**Background**

Growers with large greenhouses want working hours, yield, quality, pests and incidents recorded where the work happens, not on paper at the end of the shift. They need a mobile greenhouse recording terminal: a hand-pushed, battery-fed unit with a touch screen. Workers identify themselves with the 125 kHz wristbands that they already wear.

**Goals**

- Run 10 hours on one charge at an average load of 25 W, and recharge overnight from 230 V mains.
- Offer a touch screen of at least 13 inches, between 950 and 1,450 mm above the path, shaded from overhead sun.
- Store records, upload them by mobile network, and shut down without data loss when the battery runs low.
- Roll on firm soil with a push of 100 N or less.
- Let one person raise the front wheels by 100 mm, for turning and for kerbs, with at most 200 N at the hands.
- Provide a place beside the screen to hang a small item of 20 N.

**Constraints**

- Volume: 60 a year.
- Size: at most 850 mm wide, 950 mm long and 1,550 mm high. Mass: at most 100 kg.
- Environment: damp air up to 40 °C, irrigation spray, fertiliser and dust; IP54.
- On-board supply: 12 V DC.
- The screen must mount on the VESA 100 hole pattern.
- Loads: 250 N of forward push at the grip, 700 N on any intended foothold, and 100 N on an open door.
- It must stand parked on a 10 degree slope, and its contents must stay in place through 3 g jolts in transport.
- The maker is a small sheet-metal workshop. There is no budget for moulds or press tools, and one or two people assemble each unit with hand tools.

## Design

**What the brief asks of the structure**

The mass estimate is 78 kg. The pieces could add up to 87 kg, so I use 856 N for the loads, and 765 N where a lighter unit is the worse case. I estimate the centre of mass at 578 mm above ground and 268 mm behind the front axle; a weighing must confirm it. The hard cases are a person tipping the unit, a push against a sill, and spray on a box that must still open for service.

**Design decisions**

1. **Four large fixed wheels beside the cabinet.** Soil calls for large soft tyres, so I buy 380 x 90 mm barrow wheels. Swivelling wheels of that size would steer, but they must turn under the floor. The floor would rise from 204 mm to over 380 mm, and the same cabinet would stand at least 1,568 mm high, over the limit. Fixed wheels can stand beside a 500 mm wide cabinet. With a 632 mm track the widest points are the axle ends, at 742 mm.

2. **Turning by tipping.** A foot on a rear tread and a pull at the handle raise the front wheels.
   - The weight resists with 856 N x 202 mm = 173 N·m about the rear axle. A foot of 400 N, 150 mm behind it, gives 60 N·m. The hands supply the rest at 680 mm above the axle: 113 / 0.68 = 166 N.
   - A tread alone loses: it would need 173 / 0.15 = 1,150 N.
   - Two round heels touch the ground at 21 degrees, before the balance point at 27 degrees. The front axle has then risen 470 x sin 21° = 168 mm.
   - The tread is a 60 x 25 mm channel of 2.5 mm sheet, with holes for grip. A 700 N foot in the middle of its 400 mm span gives 70 N·m on about 763 mm³, or 92 MPa. Standing over one rail, at the tread's rear edge, it bends that rail with at most 700 x 180 = 126 N·m on 878 mm³, or 144 MPa.

3. **Solid axles that do not turn.** The wheels' roller bearings run on 20 mm bright 304 bar between collars. With the front raised and a 700 N foot over one tread rail, the nearer rear wheel carries 428 + 700 x 516 / 632 = 1,000 N. Taking the lever right in to the tread rail, 116 mm, the stress is at most 1,000 x 116 / 785 = 148 MPa, against about 205 MPa yield. Brackets 4 mm thick sit under the side walls, with two M8 bolts each.
   - The front axle lies 35 mm ahead of the cabinet. Right under the front wall, 40 mm farther back, it would let a push of 261 N against a sill tip a 78 kg unit, only 11 N above the load at the grip. Here 51 N are in hand.
   - A rib 20 mm deep stiffens each front bracket. At 2,440 N on one wheel, where the bar itself starts to yield, the overhang puts 2,440 x 546 / 460 = 2,900 N on the near bracket. It sees 2,900 x 35 = 101 N·m on 587 mm³, or 173 MPa. The flat plate alone has 107 mm³ and would bend first.

4. **A welded stainless body.** A moulded body needs tooling that the brief rules out. A profile frame with panels has many more joints to seal. Folded 304 sheet needs no paint to chip in fertiliser and damp. Front and sides are one 1.5 mm blank, the roof is 2 mm, and the floor, which takes the axle bolts and the battery, is 2.5 mm.

5. **The screen deep under a sloping roof.** A 15.6 inch sealed monitor leans back 30 degrees on a welded bay. Its case lies between about 1,075 and 1,294 mm above ground. The roof reaches 84 mm ahead of the front, so sun higher than about 60 degrees misses the whole screen. The roof falls 11.5 degrees to the rear, so water leaves away from the user. A VESA 100 bracket behind the bay's panel holds the monitor.

6. **A back that comes off whole.** A fixed back with one tall door would need the push handle mounted on that door. Ten M6 screws hold the rear frame instead. It closes on a flat ring welded 24 mm inside the cabinet, so one hollow gasket runs unbroken round all four corners. It is squeezed from 30 to 22.5 mm.
   - Daily service uses a door over a 410 x 360 mm hatch. The door's lower edge is at 390 mm, so it swings over the 380 mm tyres.
   - The screen's screws are reached through a covered window. Driver lines square to the screen leave the back between about 968 and 1,084 mm; the window spans 953 to 1,113 mm.
   - The handle's feet, at 822 to 918 mm, fit between the door's top at 814 mm and the cover at 925 mm.

7. **A door that stays where it is left.** A slotted stay stops it at 110 degrees, and wave washers brake it. A load of 100 N at the knob, 422 mm from the hinge, pulls the stay with 100 x 422 / 90 = 469 N. Its two 5.85 x 2.5 mm strips then see 16 MPa.

8. **A heavy battery, low down.** Ten hours at 25 W take 250 Wh. A 12 V 45 Ah sealed lead-acid battery holds 540 Wh, so a shift uses under half. A lithium pack would be lighter, but this 13.8 kg sits at about 296 mm, well below the centre of mass, where it steadies the unit. A 10 A charger returns the 21 Ah in a little over two hours plus the final taper.

9. **Power that ends in order.** The power board switches on above 11.8 V. With the key off or the battery under 11 V it tells the computer to shut down, then cuts the load 45 s later. The branches are fused, and the 12 V and 5 V supplies have differently keyed plugs.

10. **Wristband reader outside the steel.** Its coil sits in a printed ASA box on the right wall, 29.6 mm off the sheet and backed by ferrite, because steel close behind would damp its field.

11. **Filtered air.** An 80 mm fan in the door blows in, and a vent under the roof lets air out. At a quarter of its rated 64 m³/h, 25 W warms the air by about 5 K.

**Making, at 60 a year**

- Sheet pieces: laser-cut, and folded where they need depth. Tabs, notches and etched marks place the welded pieces without large jigs.
- Axles, heels, peg, stay bushes and spacer: turned from bar.
- Handle: one 30 x 2 mm tube with two bends of 60 mm radius.
- Reader box: filament-printed, so it needs no mould.
- Boards: etched and assembled, then varnished.
- Bought: wheels, collars, monitor, computer, modem, converters, battery, charger, fan, vents, hinges, locks, panel fittings, chocks and hollow gaskets; the kerb ramp is still to be added.

**Cables**

Leads are clipped to the electronics plate and wall stiffeners, and pass sheet edges through a grommet or over an edge strip. Three short leads have a turn of slack, so that their plugs can be drawn with the units in place. Shell, back, door and charger are each earthed.

**Assembly**

1. Press in nuts and studs; weld floor, stiffeners, bay, sealing ring and roof into the shell.
2. Weld axles, rails, tread and heels together; bolt them under the floor on sealant.
3. Fit panel fittings and peg, then wheels, reader and screen.
4. Test the electronics plate on the bench, bolt it in through the open back and push in the plugs.
5. Fit mains fuse, charger and battery, and connect the battery's posts last.
6. Complete the back with handle and door, and screw it on, skirt first.
7. Fit cover, filters and chocks.

For major service, part the leads through the hatch and take the back off.

**Check against the brief**

| Target | Verdict |
|---|---|
| 850 x 950 x 1,550 mm | Met: 742 x 865 x 1,392 mm |
| 100 kg | Met: 78 kg estimated, 87 kg at worst |
| 10 h at 25 W, 12 V | Met: 250 of 540 Wh |
| Overnight charge | Met by calculation |
| Screen size, height, shade, VESA 100 | Met |
| Wristbands, storage, upload, orderly shutdown | To be tested |
| 100 N push on soil | To be tested; about 80 N expected |
| Front wheels up 100 mm, 200 N at hands | Met: 168 mm, 166 N with 400 N on the tread |
| 250 N at grip | To be tested at the feet's welds; against a sill the rear wheels lift at 856 x 268 / 680 = 337 N, or at 301 N if the unit weighs only 78 kg |
| 700 N on tread | Met in bending, against 205 MPa yield: 92 MPa in the tread, at most 144 MPa in a rail and 148 MPa in the axle; welds to be tested |
| 100 N on door | Stay met at 16 MPa; hinges, and the stay's screws and supports, to be tested |
| 20 N hanging | Met: 17.5 MPa in the peg |
| 10 degree slope | Missed for want of a brake: balance holds, as the centre of mass shifts 578 x tan 10° = 102 mm of the 202 mm to the rear axle, but only loose chocks keep it there, and their grip is to be tested |
| 3 g jolts | Missed: the chocks can jump out of their open tray and need a strap, which the model lacks; the battery's strap holds at 80 MPa; the rest to be tested |
| IP54, 40 °C, fertiliser and damp | To be tested |
| 60 a year, one or two people with hand tools | Not shown: the hours per unit have to be worked out |
| No moulds or press tools | Met: pieces are cut, folded, turned or printed |

**It can roll off and strain a back**

- The wheels have no brake, so parking depends on two loose chocks, kept in a tray under the handle. A parking brake on both rear wheels must hold 856 x sin 10° = 149 N before the hands leave the grip; the tyres' hold with the nose downhill has to be tested, so the chocks stay. What the brake grips, tyre or rim, and how one hand or foot sets both sides at once, have to be worked out.
- With the front wheels up on a 100 mm kerb, the rear ones would have to be lifted with about 856 x 344 / 790 = 373 N at the grip. That is a job for two people. So each unit needs a bought ramp to lie at the kerb, not yet in the model: 800 mm long, 800 mm wide, for 200 kg. All four wheels roll up it with about 856 x 100 / 800 = 107 N, plus the 80 N expected for rolling, or 187 N.

The model that follows has no brake, ramp, chock strap or shin guard yet, and that holds up its release.

**Hazards still open**

- The heels hang 55 mm above the ground and can catch on debris. The buyer must say whether the paths are clear enough; no answer is in yet.
- The front bar crosses up to 45 mm ahead of the cabinet, 200 mm above the ground, where a shin can meet it. It needs a padded guard.
- Letting the front drop from the heels loads the axles harder than the static sums show. That load has to be worked out before release.

design.py (build123d, millimetres) builds the pieces and their assembly, and ends with product, the parts list, where each made piece names the folder of its shop programs. Its other words: bodies: what moves as one, the first standing still; joins: how the copies of a body hold; joints: a tree, each at 0 in the pose drawn; after: joints that move first; holds_by: the pair that keeps a setting, or hand, or load; stops: copies that meet at the end of a range; loops: pins that close a linkage; rolls: how it runs on the floor; cables: drawn only; order: each copy with the way it comes from, and how far; show: about six seconds of the product at work; along: threaded on before the wire is fixed; carries: the load of its use; yearly: how many are made in a year; spec: the ratings, loads, sizes and flows of such a product; turn: leaves its place by turning; drives: what moves each axis. Part 1 of 4:

FILE: design.py
"""A hand-pushed, battery-fed recording terminal for greenhouses."""

import math

from build123d import *


# Sheet; every cut edge is broken 0.2 before folding
SHEET = 1.5
BEND_R = 2
CORNER_GAP = 0.5  # between the flanges of a pan
RELIEF = 2
FIT = 0.5  # a side, between folded pieces that nest
TAB_PLAY = 0.2  # a side, round a tab in its slot
CLEAR = {3: 3.4, 4: 4.5, 5: 5.5, 6: 6.6, 8: 9}  # clearance holes by thread
CLINCH = {4: (5.4, 7.9, 2), 6: (8.7, 11, 4)}  # clinch nuts: hole, body, height
STANDOFF_D, STANDOFF_L = 4.2, 8

# Wheels: 3.50-8 on a ribbed rim, roller bearing of 20 bore in a 75 hub
WHEEL_R, TYRE_W, TYRE_WALL, TUBE_WALL = 190, 90, 5, 1.2
CROWN_R, TREAD_HALF, TREAD_DEPTH, TREAD_PITCHES = 47, 38, 2.5, 56
RIM_R, RIM_W, BEAD_R, BEAD_W, WELL_R = 116, 74, 101, 62, 96
RIB_COUNT, RIB_T, WEB_T = 14, 3.5, 5
HUB_D, HUB_L, HUB_BORE = 44, 75, 20.1
ROLLER_D, ROLLER_L, ROLLER_COUNT = 5, 58, 12
VALVE_D, VALVE_R = 8, 72
TRACK, WHEELBASE = 632, 470
FRONT_REACH = 40  # the front axle lies this much farther out than the rear one, so that a push against a sill does not tip the cabinet

# Axles: 20 h9 bright bar with DIN 705 A collars
AXLE_D, AXLE_CHAMFER = 20, 1
COLLAR_D, COLLAR_W, SET_SCREW_L = 32, 14, 8
HUB_WASHER_D, HUB_WASHER_T, END_PLAY = 46, 2, 0.5
COLLAR_OFF = (HUB_L + END_PLAY + COLLAR_W) / 2 + HUB_WASHER_T  # from the wheel's middle
AXLE_L = 742
GROOVE_D, GROOVE_W = 18, 7  # takes the outer set screw
BRACKET_W, BRACKET_L, BRACKET_T, BRACKET_NOSE = 40, 100, 4, 2  # one under each side wall, 66 from the wheel's middle
BRACKET_BOLTS = (45, 81)  # from the axle
BRACKET_RIB_OFF, BRACKET_RIB_L, BRACKET_RIB_T, BRACKET_RIB_END = 15, 100, 4, 6  # under each front bracket, so far outward from its middle as to clear a spanner

# Tread: a foot on it and a pull at the handle lift the front wheels, for turning and for steps; it ends ahead of the grip and of the tyres' backs, and toes pass under it
TREAD_OUT, TREAD_DOWN = 150, 15  # the middle of its top, from the rear axle
TREAD_W, TREAD_LEG, TREAD_T, TREAD_R, TREAD_TAB = 60, 25, 2.5, 3, 30
GRIP_D, GRIP_PITCH, GRIP_HOLES = 10, 24, (15, 2)
BEAM_X, BEAM_T, BEAM_H, BEAM_NOSE, BEAM_LAND, BEAM_CURB = 200, 3, 52, 24, 5, 8  # the two rails that tie it to both axles, outside the feet's way
HEEL_D, HEEL_L, HEEL_DOWN = AXLE_D, 30, 125  # across each rail's lower end; they meet the ground at 21 degrees
HEEL_OUT = TREAD_OUT + TREAD_W / 2 + BEAM_LAND - HEEL_D / 2

# Cabinet
WIDTH, DEPTH, CORNER_R = 500, 440, 3
BASE_Z = WHEEL_R + AXLE_D / 2 + BRACKET_T
AXLE_Y = ((DEPTH - WHEELBASE - FRONT_REACH) / 2, (DEPTH + WHEELBASE - FRONT_REACH) / 2)
BRACKET_X = (WIDTH - BRACKET_W) / 2
INSIDE = WIDTH / 2 - SHEET
EAVE_Z, SLOPE = 1373, 11.5  # the roof's underside over the front wall
ROOF_T, ROOF_LIP, ROOF_FRONT, ROOF_REAR, ROOF_LIP_R = 2, 13, 86, 468, 7
ROOF_SEAT = 0.7  # the side walls' top edges lie this much lower, in the radius of the roof's lips
OPENING_W, SILL_Z, POST_Z, POST_R = 416, 1056, 1364, 18
FLOOR_T, FLOOR_R, FLOOR_RIM = 2.5, 3, 30
DRAIN_D, DRAIN_X, DRAIN_Y, DRAIN_SLOT = 12, 170, 180, 4
HAT_L, HAT_TOP, HAT_H, HAT_W = 610, 40, 18, 76  # wall stiffeners
HAT_STUDS, HAT_CLIPS, HAT_EARTHS = (-95, 280), (230, -70), (-275, -240)
HAT_NOTCH = 4  # the front ones stand in notches of the floor's rim
FRONT_HAT_X, FRONT_HAT_Z, SIDE_HAT_Z = 177, BASE_Z + FLOOR_RIM - HAT_NOTCH + HAT_L / 2, 735

# Screen bay
BAY_W, SHELF_D, BAY_FLANGE, TILT = 420, 112, 20, 30
CHEEK_MARGIN, CHEEK_FLANGE, ACCESS_D = 10, 35, 14
LINER_TAB, LINER_TAB_PITCH = 20, 200  # welded shut in the cheeks' slots
SCREEN_W, SCREEN_H, SCREEN_T, SCREEN_UP = 388, 236, 30, 138  # its middle, up the sloping panel
GLASS_W, GLASS_H, GLASS_UP, GLASS_T = 350, 198, 4, 2  # over a 15.6 inch panel
GLASS_SUNK, GLASS_ROOM, BED_W, BED_T = 1.5, 1.2, 6, 1
LAMP_X, LAMP_Y = 139, -109
HUMP_W, HUMP_H, HUMP_Y, HUMP_PLAY = 190, 160, -15, 3
VESA = 100  # VESA 100, M4
SEAL_T, SEAL_FITTED, SEAL_W = 4, 2.6, 8
YOKE_L, YOKE_W, YOKE_H, YOKE_T, YOKE_STUDS = 290, 128, 16, 2, (260, 80)  # screen bracket

# Fittings on the front and on the right wall
METER_X, SOCKET_X, CONTROL_Z, CONTROL_HOLE, CONTROL_D, CONTROL_L = 156, 200, 920, 29, 37, 36
KEY_Z, KEY_LEAN, KEY_TURN = 875, 45, 90
LOCK_D, LOCK_FLATS, LOCK_HEAD, LOCK_PLUG, LOCK_PLAY = 19, 16, 23, 13, 0.3  # 19 mm barrel with flats 16 apart
KEY_SWITCH_L = 28
PEG_X, PEG_Z, PEG_D, PEG_L, PEG_NOSE_R = -229, 1321, 13, 58, 4
PEG_NECK_D, PEG_NECK_W, PEG_NECK_AT = 10, 4, 14  # the groove's middle, from the tip
DIAMOND_W, DIAMOND_H, DIAMOND_T, DIAMOND_R, DIAMOND_SCREWS = 38, 74, 3, 7, 48
PEG_SPIGOT, PEG_SPIGOT_L, PEG_CHAMFER = 8, DIAMOND_T, 0.5  # plug-welded and dressed flush
INLET_Y, INLET_Z, INLET_HOLE, INLET_SCREWS, INLET_D, INLET_L = DEPTH / 2, 382, 24, 40, 32, 30
READER_Y, READER_Z, READER_L, READER_H, READER_OUT = 117, 1189, 100, 60, 35
READER_WALL, READER_R, READER_BOSS = 2.4, 3, 10
READER_SCREWS = [(s * 40, s * 19) for s in (-1, 1)]  # on a diagonal, so that a key passes in front of the screen
READER_SEAL_T, READER_SEAL_FITTED, READER_SEAL_W = 3, 2, 4
GROMMET_HOLE, GROMMET_BORE = 16, 4
BOARD_T = 1.6
READER_BOARD, READER_PITCH, READER_POST_D, READER_POST_H = (66, 50), (58, 42), 8, 7
READER_PLUG, COIL_PADS = (0, 0), (-28, 0)  # on the board
COIL_L, COIL_H, COIL_T, COIL_PITCH, FERRITE_T = 46, 32, 3, 3.6, 1
SOUND_D, SOUND_Z, MEMBRANE_D, MEMBRANE_T = 6, 11, 12, 0.3

# Rear frame, door and handle
FRAME_SCREW_IN, FRAME_SCREW_Z, FRAME_SCREW_HOLE = 13, (600, 900, 1200), 7.5
FRAME_FLANGE, FRAME_FLANGE_Z, FRAME_GAP, FRAME_Z, FRAME_FIT = 22, 244, 5.5, 210, 0.25
FRAME_LIP, FRAME_LIP_ANGLE, FRAME_LIP_L, FRAME_LIP_RELIEF = 11, 30, 60, 4  # at both ends of each flange; they lead it in between the walls and stop on the gasket's land
LAND_IN, LAND_OPENING, LAND_SILL_Z, LAND_HEAD_Z, LAND_R = 24, 430, 260, 1247, 27  # the flat ring, welded into the shell, that the frame's gasket shuts on
FRAME_GASKET_W, FRAME_GASKET_WALL, FRAME_GASKET_LAND = 20, 2.5, 3
LAND_Y, LAND_Z = DEPTH - LAND_IN, (LAND_SILL_Z + LAND_HEAD_Z) / 2  # its rear face, and the middle of its opening
WEEP_D, WEEP_X, WEEP_IN = 6, 145, 17  # they drain the gutter between the land and the floor's rear rim
SKIRT_SCREW_X, SKIRT_SCREW_Z = (-215, -75, 75, 215), 222
DOOR_W, DOOR_H, DOOR_Z, DOOR_RIM, DOOR_SWING = 470, 424, 602, 12, 110  # it swings over the rear tyre
HATCH_W, HATCH_H, HATCH_R = 410, 360, 12
COVER_W, COVER_H, COVER_Z, COVER_R, WINDOW_H = 484, 216, 1033, 6, 160  # over the window through which a driver reaches the screen's screws
COVER_SCREWS = [(x, s * 99) for x in (-204, -68, 68, 204) for s in (-1, 1)]
COVER_SEAL_W, COVER_SEAL_WALL, COVER_LAND, COVER_STANDOFF_D, COVER_STANDOFF_L = 9, 1.5, 1, 7.1, 5  # the standoffs set the seal's squeeze
COVER_Y = DEPTH - SHEET + COVER_STANDOFF_L  # its inner face
GASKET_W, GASKET_WALL, GASKET_LAND, GASKET_BITE = 15, 2, 4, 1
STRIP_LIP, STRIP_T, STRIP_SHORT = 3.5, 1, 30
LOCK_L, CAM_L, CAM_W, CAM_T, CAM_LAP, CAM_BEVEL = 16, 35, 16, 2.5, 10, (4, 1.8)
LOCK_GRIP = LOCK_L + 0.2
DOOR_Y = DEPTH - SHEET + LOCK_GRIP  # the door's outer face
LOCK_X, LOCK_Z = HATCH_W / 2 - CAM_L + CAM_LAP, (500, 704)
HINGE_D, HINGE_L, HINGE_PIN, HINGE_LIFT, HINGE_OFF, HINGE_Z = 12, 60, 7, 22, 7, (460, 744)
HINGE = Vector(-DOOR_W / 2 - HINGE_OFF, DEPTH + HINGE_OFF)
KNOB_X, KNOB_Z, KNOB_D, KNOB_H = 228, 944, 26, 42  # two on the cover, one on the door
VENT_Z, VENT_D, VENT_S, VENT_BASE, VENT_BAR, VENT_PITCH = (500, 1200), 76, 92, 3, 1.5, 13  # inlet in the door, outlet under the roof
FILTER_D, FILTER_T, FILTER_FITTED = 88, 6, 4.5
LOUVRE_H, LOUVRE_WALL, LOUVRE_PLAY, CATCH_L, CATCH_H, CATCH_BITE = 15, 1.6, 0.2, 20, 1.2, 0.5
FAN_S, FAN_T, FAN_PITCH, FAN_HUB, GUARD_T = 80, 25, 71.5, 35, 1.6  # 80 mm fan
DOOR_CLIP, DOOR_EARTH, FRAME_CLIP, FRAME_EARTH = (-120, 600), (-120, 470), (-165, 1170), (-170, 330)
ANTENNA_X, ANTENNA_Z, ANTENNA_D, ANTENNA_H, ANTENNA_STUD = -110, 1210, 50, 15, 12
HANDLE_D, HANDLE_WALL, HANDLE_W, HANDLE_OUT, HANDLE_R, HANDLE_Z = 30, 2, 340, 180, 60, 870
FOOT_IN, FOOT_OUT, FOOT_H, FOOT_T, FOOT_R, FOOT_VENT = 35, 72, 96, 5, 10, 6  # each reaches over the gasket to the frame's fold
HEADER_L, HEADER_H, HEADER_D, HEADER_T, HEADER_R = 420, 142, 42, 2.5, 3
HEADER_LOW_L = 300  # its lower flange ends short of the handle's tube, so that it does not dig into the frame
HEADER_Z = DOOR_Z + HATCH_H / 2
CHOCK_L, CHOCK_W, CHOCK_H, CHOCK_PLAY = 100, 80, 70, 6  # they lie under the handle, outside
CHOCK_Z, CHOCK_RIM, CHOCK_SCREWS, CHOCK_SCREW_UP = 262, 40, 140, 25
CHOCK_TRAY = (2 * CHOCK_L + 3 * CHOCK_PLAY + 2 * SHEET, CHOCK_W + 2 * (CHOCK_PLAY + SHEET))

# Door stay
STAY_T, STAY_W, STAY_PLAY = 2.5, 20, 0.3
RAIL_L, RAIL_T, RAIL_D, RAIL_LEG = 380, 2, 32, 30
SPACER_D, SPACER_L = 20, 10
NYLON_M8, WAVE_M8, WAVE_GAP = (16, 8.4, 1.6), (16, 8.4, 0.5), 0.7
BUSH_D, BUSH_FLANGE_D, BUSH_FLANGE_T, BUSH_CHAMFER = 8, 16, 2, 0.3
BUSH_L = STAY_T + NYLON_M8[2] + WAVE_GAP
STAY_Z = HEADER_Z - SPACER_L - STAY_T / 2
PIVOT_REACH, GUIDE_REACH = 22, 30  # from the door and from the frame
STAY_PIVOT = Vector(-105, DOOR_Y - SHEET - PIVOT_REACH, STAY_Z)
STAY_GUIDE = Vector(-35, DEPTH - SHEET - GUIDE_REACH, STAY_Z)
STAY_SHUT = (STAY_GUIDE - STAY_PIVOT).length
STAY_OPEN = (STAY_GUIDE - HINGE - (STAY_PIVOT - HINGE).rotate(Axis.Z, DOOR_SWING)).length

# Battery and charger on the floor
BATTERY_W, BATTERY_L, BATTERY_H, LID_H, POST_X, POST_Y = 165, 197, 170, 22, -58, 73
CARRY_W, CARRY_H, CARRY_D, CARRY_Y = 120, 38, 7, 45  # its two handles
GAS_AT, GAS_D, GAS_DROP, GAS_GRIP = (BATTERY_W / 2 + 20, 50), 6, 24, 12  # the elbow that its cells vent through
HOSE_D, HOSE_BORE, HOSE_L, HOSE_HOLE = 9, 5.8, 180, 14
TRAY_PLAY, TRAY_RIM, MAT_T = 3, 25, 3
BATTERY_TRAY = (BATTERY_W + 2 * (TRAY_PLAY + SHEET), BATTERY_L + 2 * (TRAY_PLAY + SHEET))
BATTERY_UP = FLOOR_T + SHEET + MAT_T
STRAP_L, STRAP_W, STRAP_H, ROD_X, ROD_L = 236, 36, 14, 102, 195
CHARGER_X, CHARGER_SIZE, CHARGER_STUDS, CHARGER_UP = 178, (90, 180, 55), (60, 196), 20  # on spacers, clear of a wet floor
CHARGER_LEADS, GLAND_L = 15, 12  # its leads and its earth screw, from its middle
LUG_RING_T, LUG_RING_L, LUG_AXIS = 1, 28, 3.2  # crimped ring terminals

# Mains fuse on the right wall, apart from the 12 V wiring
MAINS_Y, MAINS_Z, MAINS_SIZE, MAINS_LEADS, MAINS_CLIP_DOWN = 330, 470, (50, 60, 30), 12, 70
MAINS_HAT, MAINS_HAT_L, MAINS_HAT_UP = (90, HAT_H, 123), 100, 15  # top, height and width of its bracket, which ends so far above the fuse's screws

# Electronics plate; places on it are seen from the door, from the middle of its four studs
PLATE_W, PLATE_LOW, PLATE_HIGH, PLATE_T, PLATE_RIM = 420, -260, 205, 2, 13
PLATE_Y, PLATE_Z = SHEET + HAT_H + PLATE_T, FRONT_HAT_Z + sum(HAT_STUDS) / 2
EAR, EAR_T = 12, 2.5  # the mounting flanges of the bought units
COMPUTER_AT, COMPUTER_SIZE, COMPUTER_EARS = (-50, 155), (130, 80, 40), (-28, 28)
MODEM_AT, MODEM_SIZE = (108, 155), (70, 60, 28)
CONVERTER_AT, CONVERTER_SIZE = ((-20, 45), (72, 45)), (64, 44, 22)
FUSE_AT, FUSE_SIZE = (132, -180), (26, 50, 24)
ISOLATOR_AT, ISOLATOR_SIZE = (132, -104), (50, 50, 30)
NIPPLE_L, WIRE_H, PORT_H = 6, 12, 20  # cable entries, and the height of cables and of sockets
LOOP_SIZE, LOOP_ASIDE = 6.5, 1.25  # of a service loop, in diameters of its lead
POWER_AT, POWER_BOARD, POWER_PITCH = (-30, -85), (160, 90), (50, 80)
CLIP_BORE, LEAD_BORE, BUNDLE_BORE, CLIP_T, CLIP_W, CLIP_SCREW = 4, 6, 10, 1.2, 10, 13
CLIP_AXIS, LEAD_AXIS = (bore / 2 + CLIP_T + 0.1 for bore in (CLIP_BORE, LEAD_BORE))
PLATE_CLIPS = ((-129, 40), (-129, 100))
CHARGE_CLIP, MINUS_CLIP, PLUS_CLIP = (-127, -230), (10, -192), (104, -227)

# Plugs: width, height and length of the nose and of the grip, and the cut corner that keys it; no supply's plug enters another circuit's socket
PLUGS = {"HDMI": ((14, 4.5, 9), (20, 10, 22), 1.5), "USB": ((12, 4.5, 9), (16, 8, 22), 0),
         "Power": ((3.8, 8, 9), (6, 10, 12), 1), "Logic": ((5.6, 5.6, 7), (7, 8, 10), 1),  # 12 V and 5 V
         "Link": ((8.6, 2.6, 7), (10, 4.4, 8), 0.8), "Start": ((5.6, 2.6, 7), (7, 4.4, 8), 0.8),  # to the computer and to the key
         "XT60": ((13.5, 6.2, 8), (15.5, 8.2, 16), 2), "XT30": ((8.6, 3.6, 6), (10.2, 7, 12), 1.2),
         "XH": ((10.6, 4, 5.5), (12, 4.6, 4), 1), "FAKRA": ((7.4, 7.4, 8), (9.5, 9.5, 20), 2)}
PLUG_SPRING = 0.06  # what the socket's spring fingers give
SOCKETS = {"Power": (5.4, 10, 12.8), "Link": (12.65, 4.4, 9.9), "Start": (9.65, 4.4, 9.9), "XT60": (15.5, 8.2, 18.2), "XT30": (10.2, 5.2, 13), "XH": (12.4, 5.75, 7)}  # on the boards
XT60_PITCH = 7.2
SOCKET_HOLES = {"Power": [(3, 0, -6.6), (1.8, 0, -13.9), (1.8, 0, -19.4)], "Link": [(3, 0, -4.6)], "Start": [(3, 0, -4.6)],  # pegs and thick legs: diameter, and place from the mouth
                "XT60": [(2.7, s * XT60_PITCH / 2, -16.35) for s in (-1, 1)], "XT30": [(1.9, s * 2.5, -13.1) for s in (-1, 1)]}
SCREEN_PORTS, SCREEN_PORT_Y = {"video": ("HDMI", 40), "touch": ("USB", 10), "supply": ("Power", -43)}, -80
COMPUTER_PORTS = {"reader": ("USB", -40, 1), "video": ("HDMI", 10, 1), "touch": ("USB", 35, 1), "modem": ("USB", 55, 1),
                  "supply": ("Logic", 30, -1), "link": ("Link", -35, -1)}  # kind, x, upper or lower edge
MODEM_PORTS = {"data": ("USB", -18, 1), "aerial": ("FAKRA", 18, 1), "supply": ("Power", 22, -1)}
POWER_OUTLETS = {"key": ("Start", -63), "socket": ("Power", -50), "meter": ("Power", -37), "link": ("Link", -10),
                 "computer": ("Power", 10), "screen": ("Power", 37), "modem": ("Power", 50), "fan": ("Power", 63)}  # along the board's top edge
POWER_PORTS = {**{name: (kind, (x, POWER_BOARD[1] / 2), 0) for name, (kind, x) in POWER_OUTLETS.items()},
               "battery": ("XT60", (POWER_BOARD[0] / 2, -15), 270), "charger": ("XT30", (5, -POWER_BOARD[1] / 2), 180)}  # kind, mouth, turn

# Where a piece's z points
UP, DOWN = Location(), Rot(180, 0, 0)
FORWARD = Location(Plane.XZ)
REARWARD = Location(Plane((0, 0, 0), (-1, 0, 0), (0, 1, 0)))
RIGHTWARD = Location(Plane.YZ)
LEFTWARD = Location(Plane((0, 0, 0), (0, -1, 0), (-1, 0, 0)))
SIDES = (-1, 1)
OUTWARD = {-1: LEFTWARD, 1: RIGHTWARD}
ON_BASE = (Align.CENTER, Align.CENTER, Align.MIN)
UNDER_TOP = (Align.CENTER, Align.CENTER, Align.MAX)


def tan(degrees):
    return math.tan(math.radians(degrees))


def roof_z(y):
    return EAVE_Z - y * tan(SLOPE)


def corners(width, height):
    return [(sx * width / 2, sy * height / 2) for sx in SIDES for sy in SIDES]


def ears(size, rows=(0,)):
    return [(s * (size[0] + EAR) / 2, y) for s in SIDES for y in rows]


BAY_TOP_Y = (SHELF_D + (EAVE_Z - SILL_Z) * tan(TILT)) / (1 + tan(SLOPE) * tan(TILT))  # where the sloping panel meets the roof
PANEL = Pos(0, SHELF_D, 0) * Rot(90 - TILT, 0, 0) * Pos(0, SCREEN_UP, 0)  # behind the screen's middle, from the sill
UNIT_SCREWS = [(at[0] + x, at[1] + y) for at, holes in (
    (COMPUTER_AT, ears(COMPUTER_SIZE, COMPUTER_EARS)), (MODEM_AT, ears(MODEM_SIZE)), *((at, ears(CONVERTER_SIZE)) for at in CONVERTER_AT),
    (FUSE_AT, ears(FUSE_SIZE)), (ISOLATOR_AT, [(y, x) for x, y in ears(ISOLATOR_SIZE, (16,))])) for x, y in holes]
PLATE_NUTS = [*UNIT_SCREWS, *PLATE_CLIPS, CHARGE_CLIP, MINUS_CLIP, PLUS_CLIP]
MAINS_NUTS = [*ears(MAINS_SIZE), *[(s * (MAINS_LEADS + CLIP_SCREW), -MAINS_CLIP_DOWN) for s in SIDES]]
LINER_TABS = [Pos(0, SHELF_D / 2, -SHEET / 2), *[PANEL * Pos(0, s * LINER_TAB_PITCH / 2, -SHEET / 2) for s in SIDES]]
ACROSS = Rot(0, 0, 90)  # the battery stands with its posts to the front
READER_HOLES = corners(*READER_PITCH)
POWER_HOLES = corners(*POWER_PITCH) + corners(3 * POWER_PITCH[0], POWER_PITCH[1])
PLATE_STUDS = corners(2 * FRONT_HAT_X, HAT_STUDS[1] - HAT_STUDS[0])
AXLE_BOLTS = [(x, s * ((WHEELBASE - FRONT_REACH) / 2 - y)) for x in (-BRACKET_X, BRACKET_X) for s in SIDES for y in BRACKET_BOLTS]  # from the floor's middle
TRAY_SCREWS = [(s * CHOCK_SCREWS / 2, CHOCK_Z + CHOCK_SCREW_UP) for s in SIDES]
FRAME_TOP = roof_z(DEPTH) - FRAME_GAP


# Sheet metal sections

def folded(points, t=SHEET, r=BEND_R):
    """The section of a bent sheet: points trace one face, and the metal lies to the left of them."""
    face = [Vector(p) for p in points]
    ways = [(b - a).normalized() for a, b in zip(face, face[1:])]
    lefts = [Vector(-w.Y, w.X) for w in ways]
    back = [p + (a + b) * (t / (1 + a.dot(b))) for p, a, b in zip(face, lefts[:1] + lefts, lefts + lefts[-1:])]
    with BuildSketch(mode=Mode.PRIVATE) as section:
        Polygon(*face, *back[::-1], align=None)
        for a, b, p, q in zip(ways, ways[1:], face[1:], back[1:]):
            inner, outer = (q, p) if a.cross(b).Z > 0 else (p, q)
            fillet(section.vertices().sort_by_distance(inner)[0], r)
            fillet(section.vertices().sort_by_distance(outer)[0], r + t)
    return section.sketch


def channel(width, height, t=SHEET, r=BEND_R):
    return folded([(-width / 2, height), (-width / 2, 0), (width / 2, 0), (width / 2, height)], t, r)


def top_hat(top, height, width):
    web = top / 2 - SHEET
    return folded([(-width / 2, 0), (-web, 0), (-web, height - SHEET), (web, height - SHEET), (web, 0), (width / 2, 0)])


def pan(width, length, height, t=SHEET, r=BEND_R):
    """A tray with four flanges and relieved corners, its underside on z = 0."""
    with BuildPart(mode=Mode.PRIVATE) as tray:
        for plane, across, along in ((Plane.XZ, width, length), (Plane.YZ, length, width)):
            with BuildSketch(plane):
                add(channel(across, height, t, r))
            extrude(amount=along / 2 - r - t, both=True)
            with BuildSketch(plane):
                with Locations(*[(s * (across - t) / 2, r + t) for s in SIDES]):
                    Rectangle(t, height - r - t, align=(Align.CENTER, Align.MIN))
            extrude(amount=along / 2 - t - CORNER_GAP, both=True)
    return tray.part


def lock_hole():
    with BuildSketch(mode=Mode.PRIVATE) as hole:
        Circle((LOCK_D + LOCK_PLAY) / 2)
        Rectangle(2 * LOCK_D, LOCK_FLATS + LOCK_PLAY, mode=Mode.INTERSECT)
    return hole.sketch


def vent_holes():
    with BuildSketch(mode=Mode.PRIVATE) as holes:
        Circle(VENT_D / 2)
        with GridLocations(FAN_PITCH, FAN_PITCH, 2, 2):
            Circle(CLEAR[4] / 2)
    return holes.sketch


# Cabinet

def make_shell():
    """Front and both side walls, folded from one blank."""
    step = CORNER_R + SHEET + RELIEF
    wall_top = lambda y: roof_z(y) - ROOF_SEAT
    ground = Location((0, 0, -BASE_Z))
    with BuildPart() as shell:
        with BuildSketch():
            add(channel(WIDTH, DEPTH, SHEET, CORNER_R))
        extrude(amount=EAVE_Z - BASE_Z)
        with BuildSketch(Plane(ground * RIGHTWARD)):
            Polygon((0, POST_Z), (step, POST_Z), (step, wall_top(step)), (DEPTH, wall_top(DEPTH)), (DEPTH, EAVE_Z), (0, EAVE_Z), align=None)
        extrude(amount=WIDTH, both=True, mode=Mode.SUBTRACT)
        with BuildSketch(Plane(ground * FORWARD)):
            with Locations((0, SILL_Z)):
                Rectangle(OPENING_W, EAVE_Z - SILL_Z, align=(Align.CENTER, Align.MIN))
            with Locations((METER_X, CONTROL_Z), (SOCKET_X, CONTROL_Z)):
                Circle(CONTROL_HOLE / 2)
            with Locations((SOCKET_X, KEY_Z)):
                add(lock_hole())
            with Locations(*[(PEG_X, PEG_Z + s * DIAMOND_SCREWS / 2) for s in SIDES]):
                Circle(CLEAR[4] / 2)
        extrude(amount=-SHEET, mode=Mode.SUBTRACT)
        post_tops = shell.edges().filter_by(Axis.Y).filter_by_position(Axis.Z, POST_Z - BASE_Z - 1, POST_Z - BASE_Z + 1)
        fillet(post_tops.filter_by(lambda e: abs(e.center().X) < OPENING_W / 2 + 1), POST_R)
        with BuildSketch(Plane(ground * RIGHTWARD)):
            with Locations(*[(DEPTH - FRAME_SCREW_IN, z) for z in FRAME_SCREW_Z]):
                Circle(FRAME_SCREW_HOLE / 2)
        extrude(amount=WIDTH, both=True, mode=Mode.SUBTRACT)
        with BuildSketch(Plane(ground * RIGHTWARD)):
            with Locations((READER_Y, READER_Z)):
                Circle(GROMMET_HOLE / 2)
                with Locations(*READER_SCREWS):
                    Circle(CLEAR[4] / 2)
            with Locations((INLET_Y, INLET_Z)):
                Circle(INLET_HOLE / 2)
                with GridLocations(0, INLET_SCREWS, 1, 2):
                    Circle(CLEAR[3] / 2)
        extrude(amount=WIDTH, mode=Mode.SUBTRACT)
    return shell.part


def make_roof():
    """Its underside on z = 0, y down the slope from the front wall."""
    half = WIDTH / 2 + FIT + ROOF_T
    with BuildPart() as roof:
        with BuildSketch(Plane.XZ.offset(ROOF_FRONT)):
            add(folded([(half, ROOF_T - ROOF_LIP), (half, ROOF_T), (-half, ROOF_T), (-half, ROOF_T - ROOF_LIP)], ROOF_T))
        extrude(amount=-ROOF_FRONT - ROOF_REAR)
        fillet(roof.edges().filter_by(Axis.X).group_by(Axis.Z)[0], ROOF_LIP_R)
    return roof.part


def make_floor_pan():
    """It is welded in with its underside and the shell's lower edge both on the table."""
    with BuildPart() as floor:
        add(pan(2 * (INSIDE - FIT), DEPTH - 2 * SHEET, FLOOR_RIM, FLOOR_T, FLOOR_R))
        with BuildSketch():
            with Locations(*AXLE_BOLTS):
                Circle(CLEAR[8] / 2)
            with Locations(*corners(2 * DRAIN_X, 2 * DRAIN_Y)):
                Circle(DRAIN_D / 2)
            with Locations(*[(s * WEEP_X, DEPTH / 2 - WEEP_IN) for s in SIDES]):
                Circle(WEEP_D / 2)
            with Locations(*[ACROSS * Pos(s * ROD_X, 0) for s in SIDES]):
                Circle(CLINCH[6][0] / 2)
            with Locations(ACROSS * Pos(*GAS_AT)):
                Circle(HOSE_HOLE / 2)
            with Locations(*[(CHARGER_X + x, y) for x, y in corners(*CHARGER_STUDS)]):
                Circle(5 / 2)  # M5 clinch studs
        extrude(amount=FLOOR_T, mode=Mode.SUBTRACT)
        with BuildSketch(Plane.XZ):
            with Locations(*[(x, SKIRT_SCREW_Z - BASE_Z) for x in SKIRT_SCREW_X]):
                Circle(CLINCH[6][0] / 2)
        extrude(amount=-DEPTH, mode=Mode.SUBTRACT)
        with BuildSketch(Plane.XZ):
            with Locations(*[(s * FRONT_HAT_X, FLOOR_RIM) for s in SIDES]):
                Rectangle(HAT_W + 2 * FIT, 2 * HAT_NOTCH)
        extrude(amount=DEPTH, mode=Mode.SUBTRACT)
    return floor.part


def make_stiffener():
    """A top hat along y, its brims on z = 0."""
    with BuildPart() as hat:
        with BuildSketch(Plane.XZ):
            add(top_hat(HAT_TOP, HAT_H, HAT_W))
        extrude(amount=HAT_L / 2, both=True)
        with Locations(*[(0, y, HAT_H) for y in HAT_STUDS + HAT_EARTHS]):
            Hole(5 / 2)  # M5 clinch studs
        with Locations(*[(0, y, HAT_H) for y in HAT_CLIPS]):
            Hole(CLINCH[4][0] / 2)
    return hat.part


def make_mains_bracket():
    """Carries the mains fuse and the clips of its leads; its brims on z = 0."""
    with BuildPart() as bracket:
        with BuildSketch(Plane.XZ.offset(-MAINS_HAT_UP)):
            add(top_hat(*MAINS_HAT))
        extrude(amount=MAINS_HAT_L)
        with Locations(*[(x, y, MAINS_HAT[1]) for x, y in MAINS_NUTS]):
            Hole(CLINCH[4][0] / 2)
    return bracket.part


def make_bay_liner():
    """Shelf and sloping screen panel; the origin lies on the sill."""
    top = Vector(BAY_TOP_Y, roof_z(BAY_TOP_Y) - SILL_Z)
    with BuildPart() as liner:
        with BuildSketch(Plane.YZ):
            add(folded([top + Vector(BAY_FLANGE, 0).rotate(Axis.Z, -SLOPE), top, (SHELF_D, 0), (SHEET, 0), (SHEET, -BAY_FLANGE)]))
        extrude(amount=BAY_W / 2, both=True)
        with Locations(*LINER_TABS):
            Box(BAY_W + 2 * SHEET, LINER_TAB, SHEET)
        with BuildSketch(Plane(PANEL)):
            with Locations((0, HUMP_Y)):
                RectangleRounded(HUMP_W + 2 * HUMP_PLAY, HUMP_H + 2 * HUMP_PLAY, 6)
            with Locations(*corners(*YOKE_STUDS)):
                Circle(4 / 2)  # M4 clinch studs
        extrude(amount=-SHEET, mode=Mode.SUBTRACT)
    return liner.part


def cheek(side):
    """A side wall of the bay with a flange behind the front post; the origin lies on the sill, in its inner face."""
    low, behind = -BAY_FLANGE - CHEEK_MARGIN, SHELF_D + CHEEK_MARGIN
    bend = 2 * SHEET + BEND_R + RELIEF
    back = BAY_TOP_Y + CHEEK_MARGIN
    section = [(0, back), (0, SHEET), (side * CHEEK_FLANGE, SHEET)]
    with BuildPart() as wall:
        with BuildSketch(Plane.XY.offset(low)):
            add(folded(section[::side]))
        extrude(amount=EAVE_Z - SILL_Z - low)
        with BuildSketch(Plane.YZ):
            Polygon((0, low), (behind + low * tan(TILT), low), (back, roof_z(BAY_TOP_Y) - SILL_Z - CHEEK_MARGIN), (back, roof_z(back) - SILL_Z),
                    (bend, roof_z(bend) - SILL_Z), (0, roof_z(bend) - SILL_Z), align=None)
        extrude(amount=CHEEK_FLANGE, both=True, mode=Mode.INTERSECT)
        with Locations(*LINER_TABS):
            Box(4 * SHEET, LINER_TAB + 2 * TAB_PLAY, SHEET + 2 * TAB_PLAY, mode=Mode.SUBTRACT)
    return wall.part


def make_left_cheek():
    with BuildPart() as wall:
        add(cheek(-1))
        with Locations(*[Pos(PEG_X + BAY_W / 2, 0, PEG_Z - SILL_Z + s * DIAMOND_SCREWS / 2) * FORWARD for s in SIDES]):
            Hole(CLINCH[4][0] / 2, 2 * SHEET)
    return wall.part


def make_right_cheek():
    with BuildPart() as wall:
        add(cheek(1))
        with Locations(*[Pos(SHEET, READER_Y + y, READER_Z - SILL_Z + z) * RIGHTWARD for y, z in READER_SCREWS]):
            Hole(ACCESS_D / 2, SHEET)  # lets a driver reach the reader's screws
    return wall.part


def land_opening(grown):
    with BuildSketch(mode=Mode.PRIVATE) as outline:
        RectangleRounded(LAND_OPENING + 2 * grown, LAND_HEAD_Z - LAND_SILL_Z + 2 * grown, LAND_R + grown)
    return outline.sketch


def make_gasket_land():
    """It stands in the floor pan, reaches the roof and gauges the side walls; its rear face on z = 0, y the height above the ground."""
    low, rim, top, pan_half = BASE_Z + FLOOR_T, BASE_Z + FLOOR_RIM + TAB_PLAY, roof_z(LAND_Y), INSIDE - FIT - FLOOR_T - TAB_PLAY
    half = [(pan_half, low), (pan_half, rim), (INSIDE, rim), (INSIDE, top)]
    with BuildPart() as land:
        with BuildSketch() as outline:
            Polygon(*half, *[(-x, y) for x, y in half[::-1]], align=None)
            fillet(outline.vertices().group_by(Axis.Y)[0], FLOOR_R)
            with Locations((0, LAND_Z)):
                add(land_opening(0), mode=Mode.SUBTRACT)
        extrude(amount=SHEET)
    return land.part


def make_rear_frame():
    """The origin lies at the foot of its outer face."""
    top = FRAME_TOP - FRAME_Z
    half = INSIDE - FRAME_FIT
    flat = half - BEND_R - SHEET
    foot, head = FRAME_FLANGE_Z - FRAME_Z, top - 2 * RELIEF
    knee = LAND_IN - Vector(FRAME_LIP, 0).rotate(Axis.Z, FRAME_LIP_ANGLE).X
    root, notch = knee - RELIEF, FRAME_LIP_L + FRAME_LIP_RELIEF
    lips = [[(s * half, root), (s * half, knee), Vector(s * half, knee) + Vector(0, FRAME_LIP).rotate(Axis.Z, s * FRAME_LIP_ANGLE)][::s] for s in SIDES]
    with BuildPart() as frame:
        with BuildSketch(Plane.XY.offset(foot)):
            add(channel(2 * half, FRAME_FLANGE), rotation=180)
        extrude(amount=head - foot)
        with Locations((0, -root, foot), (0, -root, head - notch)):
            Box(WIDTH, FRAME_FLANGE, notch, align=(Align.CENTER, Align.MAX, Align.MIN), mode=Mode.SUBTRACT)
        with BuildSketch(Plane.XY.offset(foot), Plane.XY.offset(head - FRAME_LIP_L)):
            for lip in lips:
                add(folded(lip), rotation=180)
        extrude(amount=FRAME_LIP_L)
        with BuildSketch(Plane.YZ):
            add(folded([(0, 0), (0, top), (-BAY_FLANGE, top)]))
        extrude(amount=flat, both=True)
        Box(2 * half, SHEET, foot - RELIEF, align=(Align.CENTER, Align.MAX, Align.MIN))  # the skirt over the floor's rim
        with BuildSketch(Plane(Pos(0, 0, -FRAME_Z) * FORWARD)):
            with Locations(*[(s * flat, FRAME_FLANGE_Z - RELIEF / 2) for s in SIDES]):
                SlotOverall(2 * RELIEF, RELIEF)
            with Locations((0, DOOR_Z)):
                RectangleRounded(HATCH_W, HATCH_H, HATCH_R)
            with Locations((0, COVER_Z)):
                RectangleRounded(HATCH_W, WINDOW_H, HATCH_R)
                with Locations(*COVER_SCREWS):
                    Circle(COVER_STANDOFF_D / 2)
            with Locations((0, VENT_Z[1])):
                add(vent_holes())
            with Locations(*[(x, SKIRT_SCREW_Z) for x in SKIRT_SCREW_X], *TRAY_SCREWS):
                Circle(CLEAR[6] / 2)
            with Locations((ANTENNA_X, ANTENNA_Z)):
                Circle(ANTENNA_STUD / 2 + 0.25)
            with Locations(FRAME_EARTH):
                Circle(5 / 2)  # M5 clinch stud
            with Locations(FRAME_CLIP):
                Circle(4 / 2)  # M4 clinch stud
        extrude(amount=SHEET, mode=Mode.SUBTRACT)
        with BuildSketch(Plane.YZ):
            with Locations(*[(-FRAME_SCREW_IN, z - FRAME_Z) for z in FRAME_SCREW_Z]):
                Circle(CLINCH[6][0] / 2)
        extrude(amount=WIDTH, both=True, mode=Mode.SUBTRACT)
    return frame.part


def make_cover():
    with BuildPart() as cover:
        with BuildSketch():
            RectangleRounded(COVER_W, COVER_H, COVER_R)
            with Locations(*COVER_SCREWS):
                Circle(CLEAR[4] / 2, mode=Mode.SUBTRACT)
            with Locations(*[(s * KNOB_X, KNOB_Z - COVER_Z) for s in SIDES]):
                Circle(5 / 2, mode=Mode.SUBTRACT)  # M5 clinch studs
        extrude(amount=SHEET)
    return cover.part


def make_door():
    """Its outer face on z = 0, y upward."""
    with BuildPart() as door:
        add(pan(DOOR_W, DOOR_H, DOOR_RIM))
        with BuildSketch(Plane(Pos(0, -DOOR_Z, 0))):
            with Locations(*[(LOCK_X, z) for z in LOCK_Z]):
                add(lock_hole())
            with Locations((0, VENT_Z[0])):
                add(vent_holes())
            with Locations((LOCK_X, DOOR_Z), DOOR_EARTH):
                Circle(5 / 2)  # M5 clinch studs
            with Locations(DOOR_CLIP):
                Circle(4 / 2)  # M4 clinch stud
        extrude(amount=SHEET, mode=Mode.SUBTRACT)
    return door.part


def make_stay():
    """The end of its slot stops the door."""
    with BuildPart() as stay:
        with BuildSketch():
            with Locations((STAY_OPEN / 2, 0)):
                SlotCenterToCenter(STAY_OPEN, STAY_W)
            Circle((BUSH_D + STAY_PLAY) / 2, mode=Mode.SUBTRACT)
            first, last = STAY_SHUT - BUSH_D, STAY_OPEN - STAY_PLAY / 2
            with Locations(((first + last) / 2, 0)):
                SlotCenterToCenter(last - first, BUSH_D + STAY_PLAY, mode=Mode.SUBTRACT)
        extrude(amount=STAY_T)
    return stay.part


def make_door_rail():
    """An angle across the door that carries the stay's pivot; its top on z = 0, the welded leg on y = 0."""
    with BuildPart() as rail:
        with BuildSketch(Plane.YZ):
            add(folded([(0, -RAIL_LEG), (0, 0), (-RAIL_D, 0)], RAIL_T))
        extrude(amount=RAIL_L / 2, both=True)
        fillet(rail.edges().filter_by(Axis.Z).group_by(Axis.Y)[0], 10)
        with Locations((STAY_PIVOT.X, -PIVOT_REACH, 0)):
            Hole(CLINCH[4][0] / 2)
    return rail.part


def make_stay_spacer():
    with BuildPart() as spacer:
        Cylinder(SPACER_D / 2, SPACER_L, align=UNDER_TOP)
        chamfer(spacer.edges().filter_by(GeomType.CIRCLE), BUSH_CHAMFER)
        Hole(CLEAR[4] / 2)
    return spacer.part


def make_stay_bush():
    with BuildPart() as bush:
        Cylinder(BUSH_D / 2, BUSH_L, align=ON_BASE)
        with Locations((0, 0, BUSH_L)):
            Cylinder(BUSH_FLANGE_D / 2, BUSH_FLANGE_T, align=ON_BASE)
        chamfer(bush.edges().filter_by(GeomType.CIRCLE).group_by(Axis.Z)[0], BUSH_CHAMFER)
        Hole(CLEAR[4] / 2)
    return bush.part


def make_handle():
    """A bow of tube that stands on y = 0."""
    with BuildPart() as handle:
        with BuildLine() as path:
            FilletPolyline((-HANDLE_W / 2, 0), (-HANDLE_W / 2, HANDLE_OUT), (HANDLE_W / 2, HANDLE_OUT), (HANDLE_W / 2, 0), radius=HANDLE_R)
        with BuildSketch(Plane((-HANDLE_W / 2, 0, 0), z_dir=(0, 1, 0))):
            Circle(HANDLE_D / 2)
            Circle(HANDLE_D / 2 - HANDLE_WALL, mode=Mode.SUBTRACT)
        sweep(path=path.wire())
    return handle.part


def make_handle_foot():
    """The tube stands on the origin, and the frame's fold lies toward +x."""
    with BuildPart() as foot:
        with BuildSketch():
            with Locations(((FOOT_OUT - FOOT_IN) / 2, 0)):
                RectangleRounded(FOOT_IN + FOOT_OUT, FOOT_H, FOOT_R)
            Circle(FOOT_VENT / 2, mode=Mode.SUBTRACT)
        extrude(amount=FOOT_T)
    return foot.part


def make_header():
    """A channel over the hatch that backs the handle's feet and carries the stay's guide; its underside on z = 0, the welded web on y = 0."""
    with BuildPart() as header:
        with BuildSketch(Plane.YZ):
            add(folded([(-HEADER_D, 0), (0, 0), (0, HEADER_H), (-HEADER_D, HEADER_H)], HEADER_T, HEADER_R))
        extrude(amount=HEADER_L / 2, both=True)
        with Locations(*[(s * HEADER_L / 2, 0, 0) for s in SIDES]):
            Box(HEADER_L - HEADER_LOW_L, 2 * HEADER_D, HEADER_T + HEADER_R + RELIEF, align=ON_BASE, mode=Mode.SUBTRACT)
        fillet(header.edges().filter_by(Axis.Z).group_by(Axis.Y)[0], 10)
        with Locations((STAY_GUIDE.X, -GUIDE_REACH, HEADER_T)):
            Hole(CLINCH[4][0] / 2, HEADER_T)
    return header.part


def make_diamond_plate():
    with BuildPart() as plate:
        with BuildSketch():
            across, along = DIAMOND_W / 2 - DIAMOND_R, DIAMOND_H / 2 - DIAMOND_R
            Polygon((across, 0), (0, along), (-across, 0), (0, -along), align=None)
            offset(amount=DIAMOND_R)
            Circle(PEG_SPIGOT / 2 + 0.1, mode=Mode.SUBTRACT)
            with GridLocations(0, DIAMOND_SCREWS, 1, 2):
                Circle(CLEAR[4] / 2, mode=Mode.SUBTRACT)
        extrude(amount=DIAMOND_T)
    return plate.part


def make_peg():
    """Its shoulder on z = 0."""
    with BuildPart() as peg:
        with BuildSketch(Plane.XZ) as half:
            Polygon((0, -PEG_SPIGOT_L), (PEG_SPIGOT / 2, -PEG_SPIGOT_L), (PEG_SPIGOT / 2, 0), (PEG_D / 2, 0), (PEG_D / 2, PEG_L), (0, PEG_L), align=None)
            fillet(half.vertices().group_by(Axis.Y)[-1].sort_by(Axis.X)[-1], PEG_NOSE_R)
            chamfer(half.vertices().group_by(Axis.Y)[0].sort_by(Axis.X)[-1], PEG_CHAMFER)
            with Locations((PEG_NECK_D / 2, PEG_L - PEG_NECK_AT)):
                Rectangle(PEG_D, PEG_NECK_W, align=(Align.MIN, Align.CENTER), mode=Mode.SUBTRACT)
        revolve(axis=Axis.Z)
    return peg.part


# Running gear

def make_axle():
    with BuildPart() as axle:
        Cylinder(AXLE_D / 2, AXLE_L)
        chamfer(axle.edges().filter_by(GeomType.CIRCLE), AXLE_CHAMFER)
        with BuildSketch(Plane.XZ):
            with Locations(*[(GROOVE_D / 2, s * (TRACK / 2 + COLLAR_OFF)) for s in SIDES]):
                Rectangle(AXLE_D, GROOVE_W, align=(Align.MIN, Align.CENTER))
        revolve(axis=Axis.Z, mode=Mode.SUBTRACT)
    return axle.part


def axle_bracket(reach):
    """The axle lies under y = 0, and the side wall's edge bears along the outer side."""
    with BuildPart() as bracket:
        with BuildSketch():
            with Locations((0, (BRACKET_L + reach) / 2 - BRACKET_NOSE)):
                RectangleRounded(BRACKET_W, BRACKET_L + reach, 2)
            with Locations(*[(0, reach + y) for y in BRACKET_BOLTS]):
                Circle(CLEAR[8] / 2, mode=Mode.SUBTRACT)
        extrude(amount=BRACKET_T)
    return bracket.part


def make_front_bracket():
    return axle_bracket(FRONT_REACH)


def make_rear_bracket():
    return axle_bracket(0)


def make_bracket_rib():
    """It runs back from the front bar, its upper edge on z = 0 under the bracket."""
    near = AXLE_D / 2 + 0.1
    with BuildPart() as rib:
        with BuildSketch(Plane.YZ):
            Polygon((near, 0), (near, -AXLE_D), (near + BRACKET_RIB_L / 2, -AXLE_D), (near + BRACKET_RIB_L, -BRACKET_RIB_END), (near + BRACKET_RIB_L, 0), align=None)
        extrude(amount=BRACKET_RIB_T / 2, both=True)
    return rib.part


def make_tread():
    """A channel with holes for grip and a tab at each end; its top on z = 0, the legs upward."""
    with BuildPart() as tread:
        with BuildSketch(Plane.YZ):
            add(channel(TREAD_W, TREAD_LEG, TREAD_T, TREAD_R))
        extrude(amount=BEAM_X - BEAM_T / 2, both=True)
        Box(2 * BEAM_X + BEAM_T, TREAD_TAB, TREAD_T, align=ON_BASE)
        with GridLocations(GRIP_PITCH, GRIP_PITCH, *GRIP_HOLES):
            Hole(GRIP_D / 2)
    return tread.part


def make_tread_rail():
    """The rear axle lies in the notch at the origin, the front one in the mouth at -x, and the heel in the mouth at the lower end."""
    nose = AXLE_D / 4 - WHEELBASE
    near, far = (TREAD_OUT + s * (TREAD_W / 2 + BEAM_LAND) for s in SIDES)
    top, low = BEAM_CURB - TREAD_DOWN, HEEL_D / 4 - HEEL_DOWN
    with BuildPart() as rail:
        with BuildSketch() as outline:
            Polygon((nose, -BEAM_NOSE / 2), (0, -BEAM_H), (HEEL_OUT - HEEL_D, low), (HEEL_OUT, low), (far, low + HEEL_D), (far, top), (near, top),
                    (AXLE_D, 0), (-AXLE_D, 0), (nose, BEAM_NOSE / 2), align=None)
            fillet(outline.vertices().group_by(Axis.X)[-1].sort_by(Axis.Y)[-1], BEAM_CURB)
            with Locations((0, 0), (-WHEELBASE, 0), (HEEL_OUT, -HEEL_DOWN)):
                Circle(AXLE_D / 2 + 0.1, mode=Mode.SUBTRACT)
            with Locations((TREAD_OUT, -TREAD_DOWN - TREAD_T / 2)):
                Rectangle(TREAD_TAB + 2 * TAB_PLAY, TREAD_T + 2 * TAB_PLAY, mode=Mode.SUBTRACT)
        extrude(amount=BEAM_T / 2, both=True)
    return rail.part


def make_heel():
    """An offcut of the axles' bar that stops the tilt before the balance."""
    with BuildPart() as heel:
        Cylinder(HEEL_D / 2, HEEL_L)
        chamfer(heel.edges().filter_by(GeomType.CIRCLE), AXLE_CHAMFER)
    return heel.part


def make_hub_washer():
    with BuildPart() as washer:
        with BuildSketch():
            Circle(HUB_WASHER_D / 2)
            Circle(AXLE_D / 2 + 0.2, mode=Mode.SUBTRACT)
        extrude(amount=HUB_WASHER_T / 2, both=True)
    return washer.part


def make_collar():
    with BuildPart() as collar:
        Cylinder(COLLAR_D / 2, COLLAR_W)
        Hole(HUB_BORE / 2)
        chamfer(collar.edges().filter_by(GeomType.CIRCLE), 0.8)
        with Locations(Pos(COLLAR_D / 2, 0, 0) * RIGHTWARD):
            Hole(6 / 2, COLLAR_D / 2)
    return collar.part

def make_rim():
    lip, bead, hub = RIM_W / 2, BEAD_W / 2, HUB_D / 2
    with BuildPart() as rim:
        with BuildSketch(Plane.XZ) as half:
            Polygon((HUB_BORE / 2, 0), (BEAD_R, 0), (BEAD_R, bead), (RIM_R, bead), (RIM_R, lip), (WELL_R + 1, lip - 1), (WELL_R - 1, WEB_T / 2),
                    (hub + 1, WEB_T / 2), (hub, HUB_L / 2), (HUB_BORE / 2, HUB_L / 2), align=None)
            for spot, radius in (((RIM_R, lip), 4), ((WELL_R + 1, lip - 1), 3), ((WELL_R - 1, WEB_T / 2), 8), ((hub, HUB_L / 2), 1.5)):
                fillet(half.vertices().sort_by_distance((*spot, 0))[0], radius)
            Rectangle(HUB_BORE + 2 * ROLLER_D, ROLLER_L + 8, mode=Mode.SUBTRACT)  # the rollers' chamber
            mirror(about=Plane.XZ)
        revolve(axis=Axis.Z)
        with BuildPart(mode=Mode.PRIVATE) as rib:
            with BuildSketch(Plane.XZ):
                with BuildLine():
                    edge = ThreePointArc((hub - 2, lip - 8), (58, 14), (WELL_R + 2, lip - 7))
                    other = mirror(edge, about=Plane.XZ)
                    Line(edge @ 0, other @ 0)
                    Line(edge @ 1, other @ 1)
                make_face()
            extrude(amount=RIB_T / 2, both=True)
        with PolarLocations(0, RIB_COUNT, start_angle=180 / RIB_COUNT):
            add(rib.part)
        with Locations(Pos(WELL_R, 0, 10) * RIGHTWARD):
            Cylinder(VALVE_D / 2, 24, mode=Mode.SUBTRACT)
    return rim.part


def casing(inset):
    """The tyre's section under its tread, drawn in by inset."""
    crown, centre = CROWN_R - TREAD_DEPTH - inset, WHEEL_R - CROWN_R
    half = TREAD_HALF - inset
    shoulder = centre + math.sqrt(crown ** 2 - half ** 2)
    bead = BEAD_W / 2 - inset
    with BuildSketch(mode=Mode.PRIVATE) as section:
        with BuildLine():
            ThreePointArc((shoulder, -half), (centre + crown, 0), (shoulder, half))
            for s in SIDES:
                ThreePointArc((shoulder, s * half), (146, s * (TYRE_W / 2 - inset)), (RIM_R + 1, s * bead))
            Polyline((RIM_R + 1, -bead), (BEAD_R, -bead), (BEAD_R, bead), (RIM_R + 1, bead))
        make_face()
    return section.sketch


def make_tyre():
    pitch = 2 * math.pi * WHEEL_R / TREAD_PITCHES
    half = pitch / 2 - 1.8
    with BuildPart() as tread:
        with BuildSketch(Plane.XZ):
            with Locations((WHEEL_R - CROWN_R, 0)):
                Circle(CROWN_R)
                Circle(CROWN_R - TREAD_DEPTH - 1.5, mode=Mode.SUBTRACT)
        revolve(axis=Axis.Z)
        with BuildSketch(Plane.YZ.offset(WHEEL_R - CROWN_R + 15)):  # one pitch of blocks, in five staggered rows
            with Locations((0, 0), (pitch / 2, 15), (pitch / 2, -15)):
                Polygon((half, -3.5), (half, 3.5), (0, 8), (-half, 3.5), (-half, -3.5), (0, -8), align=None)
            for s in SIDES:
                Polygon(*[(0, s * 22), (half - 0.6, s * 26), (half - 1, s * (TREAD_HALF - 0.5)), (1 - half, s * (TREAD_HALF - 0.5)), (0.6 - half, s * 26)][::s], align=None)
        extrude(amount=CROWN_R, mode=Mode.INTERSECT)
    with BuildPart() as tyre:
        with BuildSketch(Plane.XZ):
            add(casing(0))
            add(casing(TYRE_WALL), mode=Mode.SUBTRACT)
        revolve(axis=Axis.Z)
        with PolarLocations(0, TREAD_PITCHES):
            add(tread.part)
    return tyre.part


def make_inner_tube():
    with BuildPart() as tube:
        with BuildSketch(Plane.XZ):
            add(casing(TYRE_WALL))
            add(casing(TYRE_WALL + TUBE_WALL), mode=Mode.SUBTRACT)
            with Locations((BEAD_R + TUBE_WALL / 2, 0)):
                Rectangle(TUBE_WALL, BEAD_W - 2 * TYRE_WALL)
        revolve(axis=Axis.Z)
        with Locations(Pos(BEAD_R, 0, 10) * RIGHTWARD):
            Cylinder(VALVE_D / 4, 6, mode=Mode.SUBTRACT)
    return tube.part


def make_valve():
    with BuildPart() as valve:
        with BuildLine(Plane.XZ) as path:
            FilletPolyline((BEAD_R - 0.1, 10), (VALVE_R + 8, 10), (VALVE_R, 24), radius=8)
        with BuildSketch(Plane((BEAD_R - 0.1, 0, 10), z_dir=(-1, 0, 0))):
            Circle(VALVE_D / 2)
        sweep(path=path.wire())
        with BuildSketch(Plane((VALVE_R, 0, 24), z_dir=(-8, 0, 14))):
            Circle(VALVE_D / 2 + 1)
        extrude(amount=10)
    return valve.part


def make_roller_cage():
    circle = (HUB_BORE + ROLLER_D) / 2
    with BuildPart() as cage:
        with PolarLocations(circle, ROLLER_COUNT):
            Cylinder(ROLLER_D / 2 - 0.01, ROLLER_L)
        with BuildSketch(Plane.XY.offset(ROLLER_L / 2), Plane.XY.offset(-ROLLER_L / 2 - 3)):
            Circle(circle + 2)
            Circle(circle - 2, mode=Mode.SUBTRACT)
        extrude(amount=3)
    return cage.part


# Screen

def make_screen_case():
    """Its back on z = 0, with a hump that passes through the bay's panel."""
    hump = SEAL_FITTED + SHEET
    with BuildPart() as case:
        with BuildSketch():
            RectangleRounded(SCREEN_W, SCREEN_H, 10)
        extrude(amount=SCREEN_T)
        fillet(case.edges().group_by(Axis.Z)[-1], 4)
        with BuildSketch():
            with Locations((0, HUMP_Y)):
                RectangleRounded(HUMP_W, HUMP_H, 5)
        extrude(amount=-hump)
        with Locations((0, GLASS_UP, SCREEN_T)):
            Box(GLASS_W + 2 * GLASS_ROOM, GLASS_H + 2 * GLASS_ROOM, GLASS_SUNK + GLASS_T + BED_T, align=UNDER_TOP, mode=Mode.SUBTRACT)
        with Locations(*[(LAMP_X - 14 * k, LAMP_Y, SCREEN_T) for k in range(1, 6)]):
            Box(8, 5, 1.6)  # menu keys
        with Locations((LAMP_X, LAMP_Y, SCREEN_T)):
            Hole(3, 3)
        with Locations(*[Pos(x, y, -hump) * DOWN for x, y in corners(VESA, VESA)]):
            Hole(4 / 2, 9)
        for kind, x in SCREEN_PORTS.values():
            with Locations(Pos(x, SCREEN_PORT_Y, -hump) * DOWN):
                add(plug_nose(kind), mode=Mode.SUBTRACT)
    return case.part


def make_screen_glass():
    with BuildPart() as glass:
        Box(GLASS_W, GLASS_H, GLASS_T, align=UNDER_TOP)
    return glass.part


def make_glass_bed():
    """The seal under and round the glass, whose face lies on z = 0."""
    with BuildPart() as bed:
        Box(GLASS_W + 2 * GLASS_ROOM, GLASS_H + 2 * GLASS_ROOM, GLASS_T + BED_T, align=UNDER_TOP)
        Box(GLASS_W, GLASS_H, GLASS_T, align=UNDER_TOP, mode=Mode.SUBTRACT)
        Box(GLASS_W - 2 * BED_W, GLASS_H - 2 * BED_W, GLASS_T + BED_T, align=UNDER_TOP, mode=Mode.SUBTRACT)
    return bed.part


def make_screen_lamp():
    with BuildPart() as lamp:
        Cylinder(3, 4, align=UNDER_TOP)
        fillet(lamp.edges().group_by(Axis.Z)[-1], 0.8)
    return lamp.part


def make_screen_seal():
    inner = (HUMP_W + 2 * HUMP_PLAY, HUMP_H + 2 * HUMP_PLAY)
    with BuildPart() as seal:
        with BuildSketch():
            RectangleRounded(inner[0] + 2 * SEAL_W, inner[1] + 2 * SEAL_W, 6 + SEAL_W)
            RectangleRounded(*inner, 6, mode=Mode.SUBTRACT)
        extrude(amount=SEAL_T)
    return seal.part


def make_screen_bracket():
    with BuildPart() as bracket:
        with BuildSketch(Plane.YZ):
            add(channel(YOKE_W, YOKE_H, YOKE_T))
        extrude(amount=YOKE_L / 2, both=True)
        with Locations(*corners(VESA, VESA), *corners(*YOKE_STUDS)):
            Hole(CLEAR[4] / 2)
    return bracket.part


# Wristband reader

def make_reader_box():
    """The wall lies on z = 0; the two screw bosses stop on it and set the seal's squeeze."""
    ceiling = READER_OUT - READER_WALL
    with BuildPart() as box:
        with BuildSketch(Plane.XY.offset(READER_SEAL_FITTED)):
            RectangleRounded(READER_L, READER_H, READER_R)
        extrude(amount=READER_OUT - READER_SEAL_FITTED)
        chamfer(box.edges().group_by(Axis.Z)[-1], 0.8)
        with BuildSketch():
            RectangleRounded(READER_L - 2 * READER_WALL, READER_H - 2 * READER_WALL, 1)
        extrude(amount=ceiling, mode=Mode.SUBTRACT)
        with Locations(*READER_SCREWS):
            Cylinder(READER_BOSS / 2, ceiling, align=ON_BASE)
            Hole(5 / 2, 9)  # M4 heat-set inserts
        with Locations(*[(s * (READER_L - READER_WALL - 3) / 2, y, ceiling) for s, (_, y) in zip(SIDES, READER_SCREWS)]):
            Box(5, 2.5, ceiling - 4, align=UNDER_TOP)  # ribs from the bosses to the end walls
        with Locations(*[(x, y, ceiling - READER_POST_H) for x, y in READER_HOLES]):
            Cylinder(READER_POST_D / 2, READER_POST_H, align=ON_BASE)
            Hole(4 / 2, 6)  # M3 heat-set inserts
        with Locations(Pos(0, -READER_H / 2, SOUND_Z) * FORWARD):
            Hole(SOUND_D / 2, READER_WALL)  # the buzzer's port underneath, shut by a membrane
    return box.part


def make_membrane():
    with BuildPart() as membrane:
        Cylinder(MEMBRANE_D / 2, MEMBRANE_T, align=ON_BASE)
    return membrane.part


def make_reader_seal():
    with BuildPart() as seal:
        with BuildSketch():
            RectangleRounded(READER_L, READER_H, READER_R)
            RectangleRounded(READER_L - 2 * READER_SEAL_W, READER_H - 2 * READER_SEAL_W, 1, mode=Mode.SUBTRACT)
        extrude(amount=READER_SEAL_T)
    return seal.part


def bare_board(size, holes):
    with BuildPart() as board:
        with BuildSketch():
            Rectangle(*size)
            with Locations(*holes):
                Circle(3.2 / 2, mode=Mode.SUBTRACT)
        extrude(amount=BOARD_T)
    return board.part


def make_reader_board():
    return bare_board(READER_BOARD, READER_HOLES)
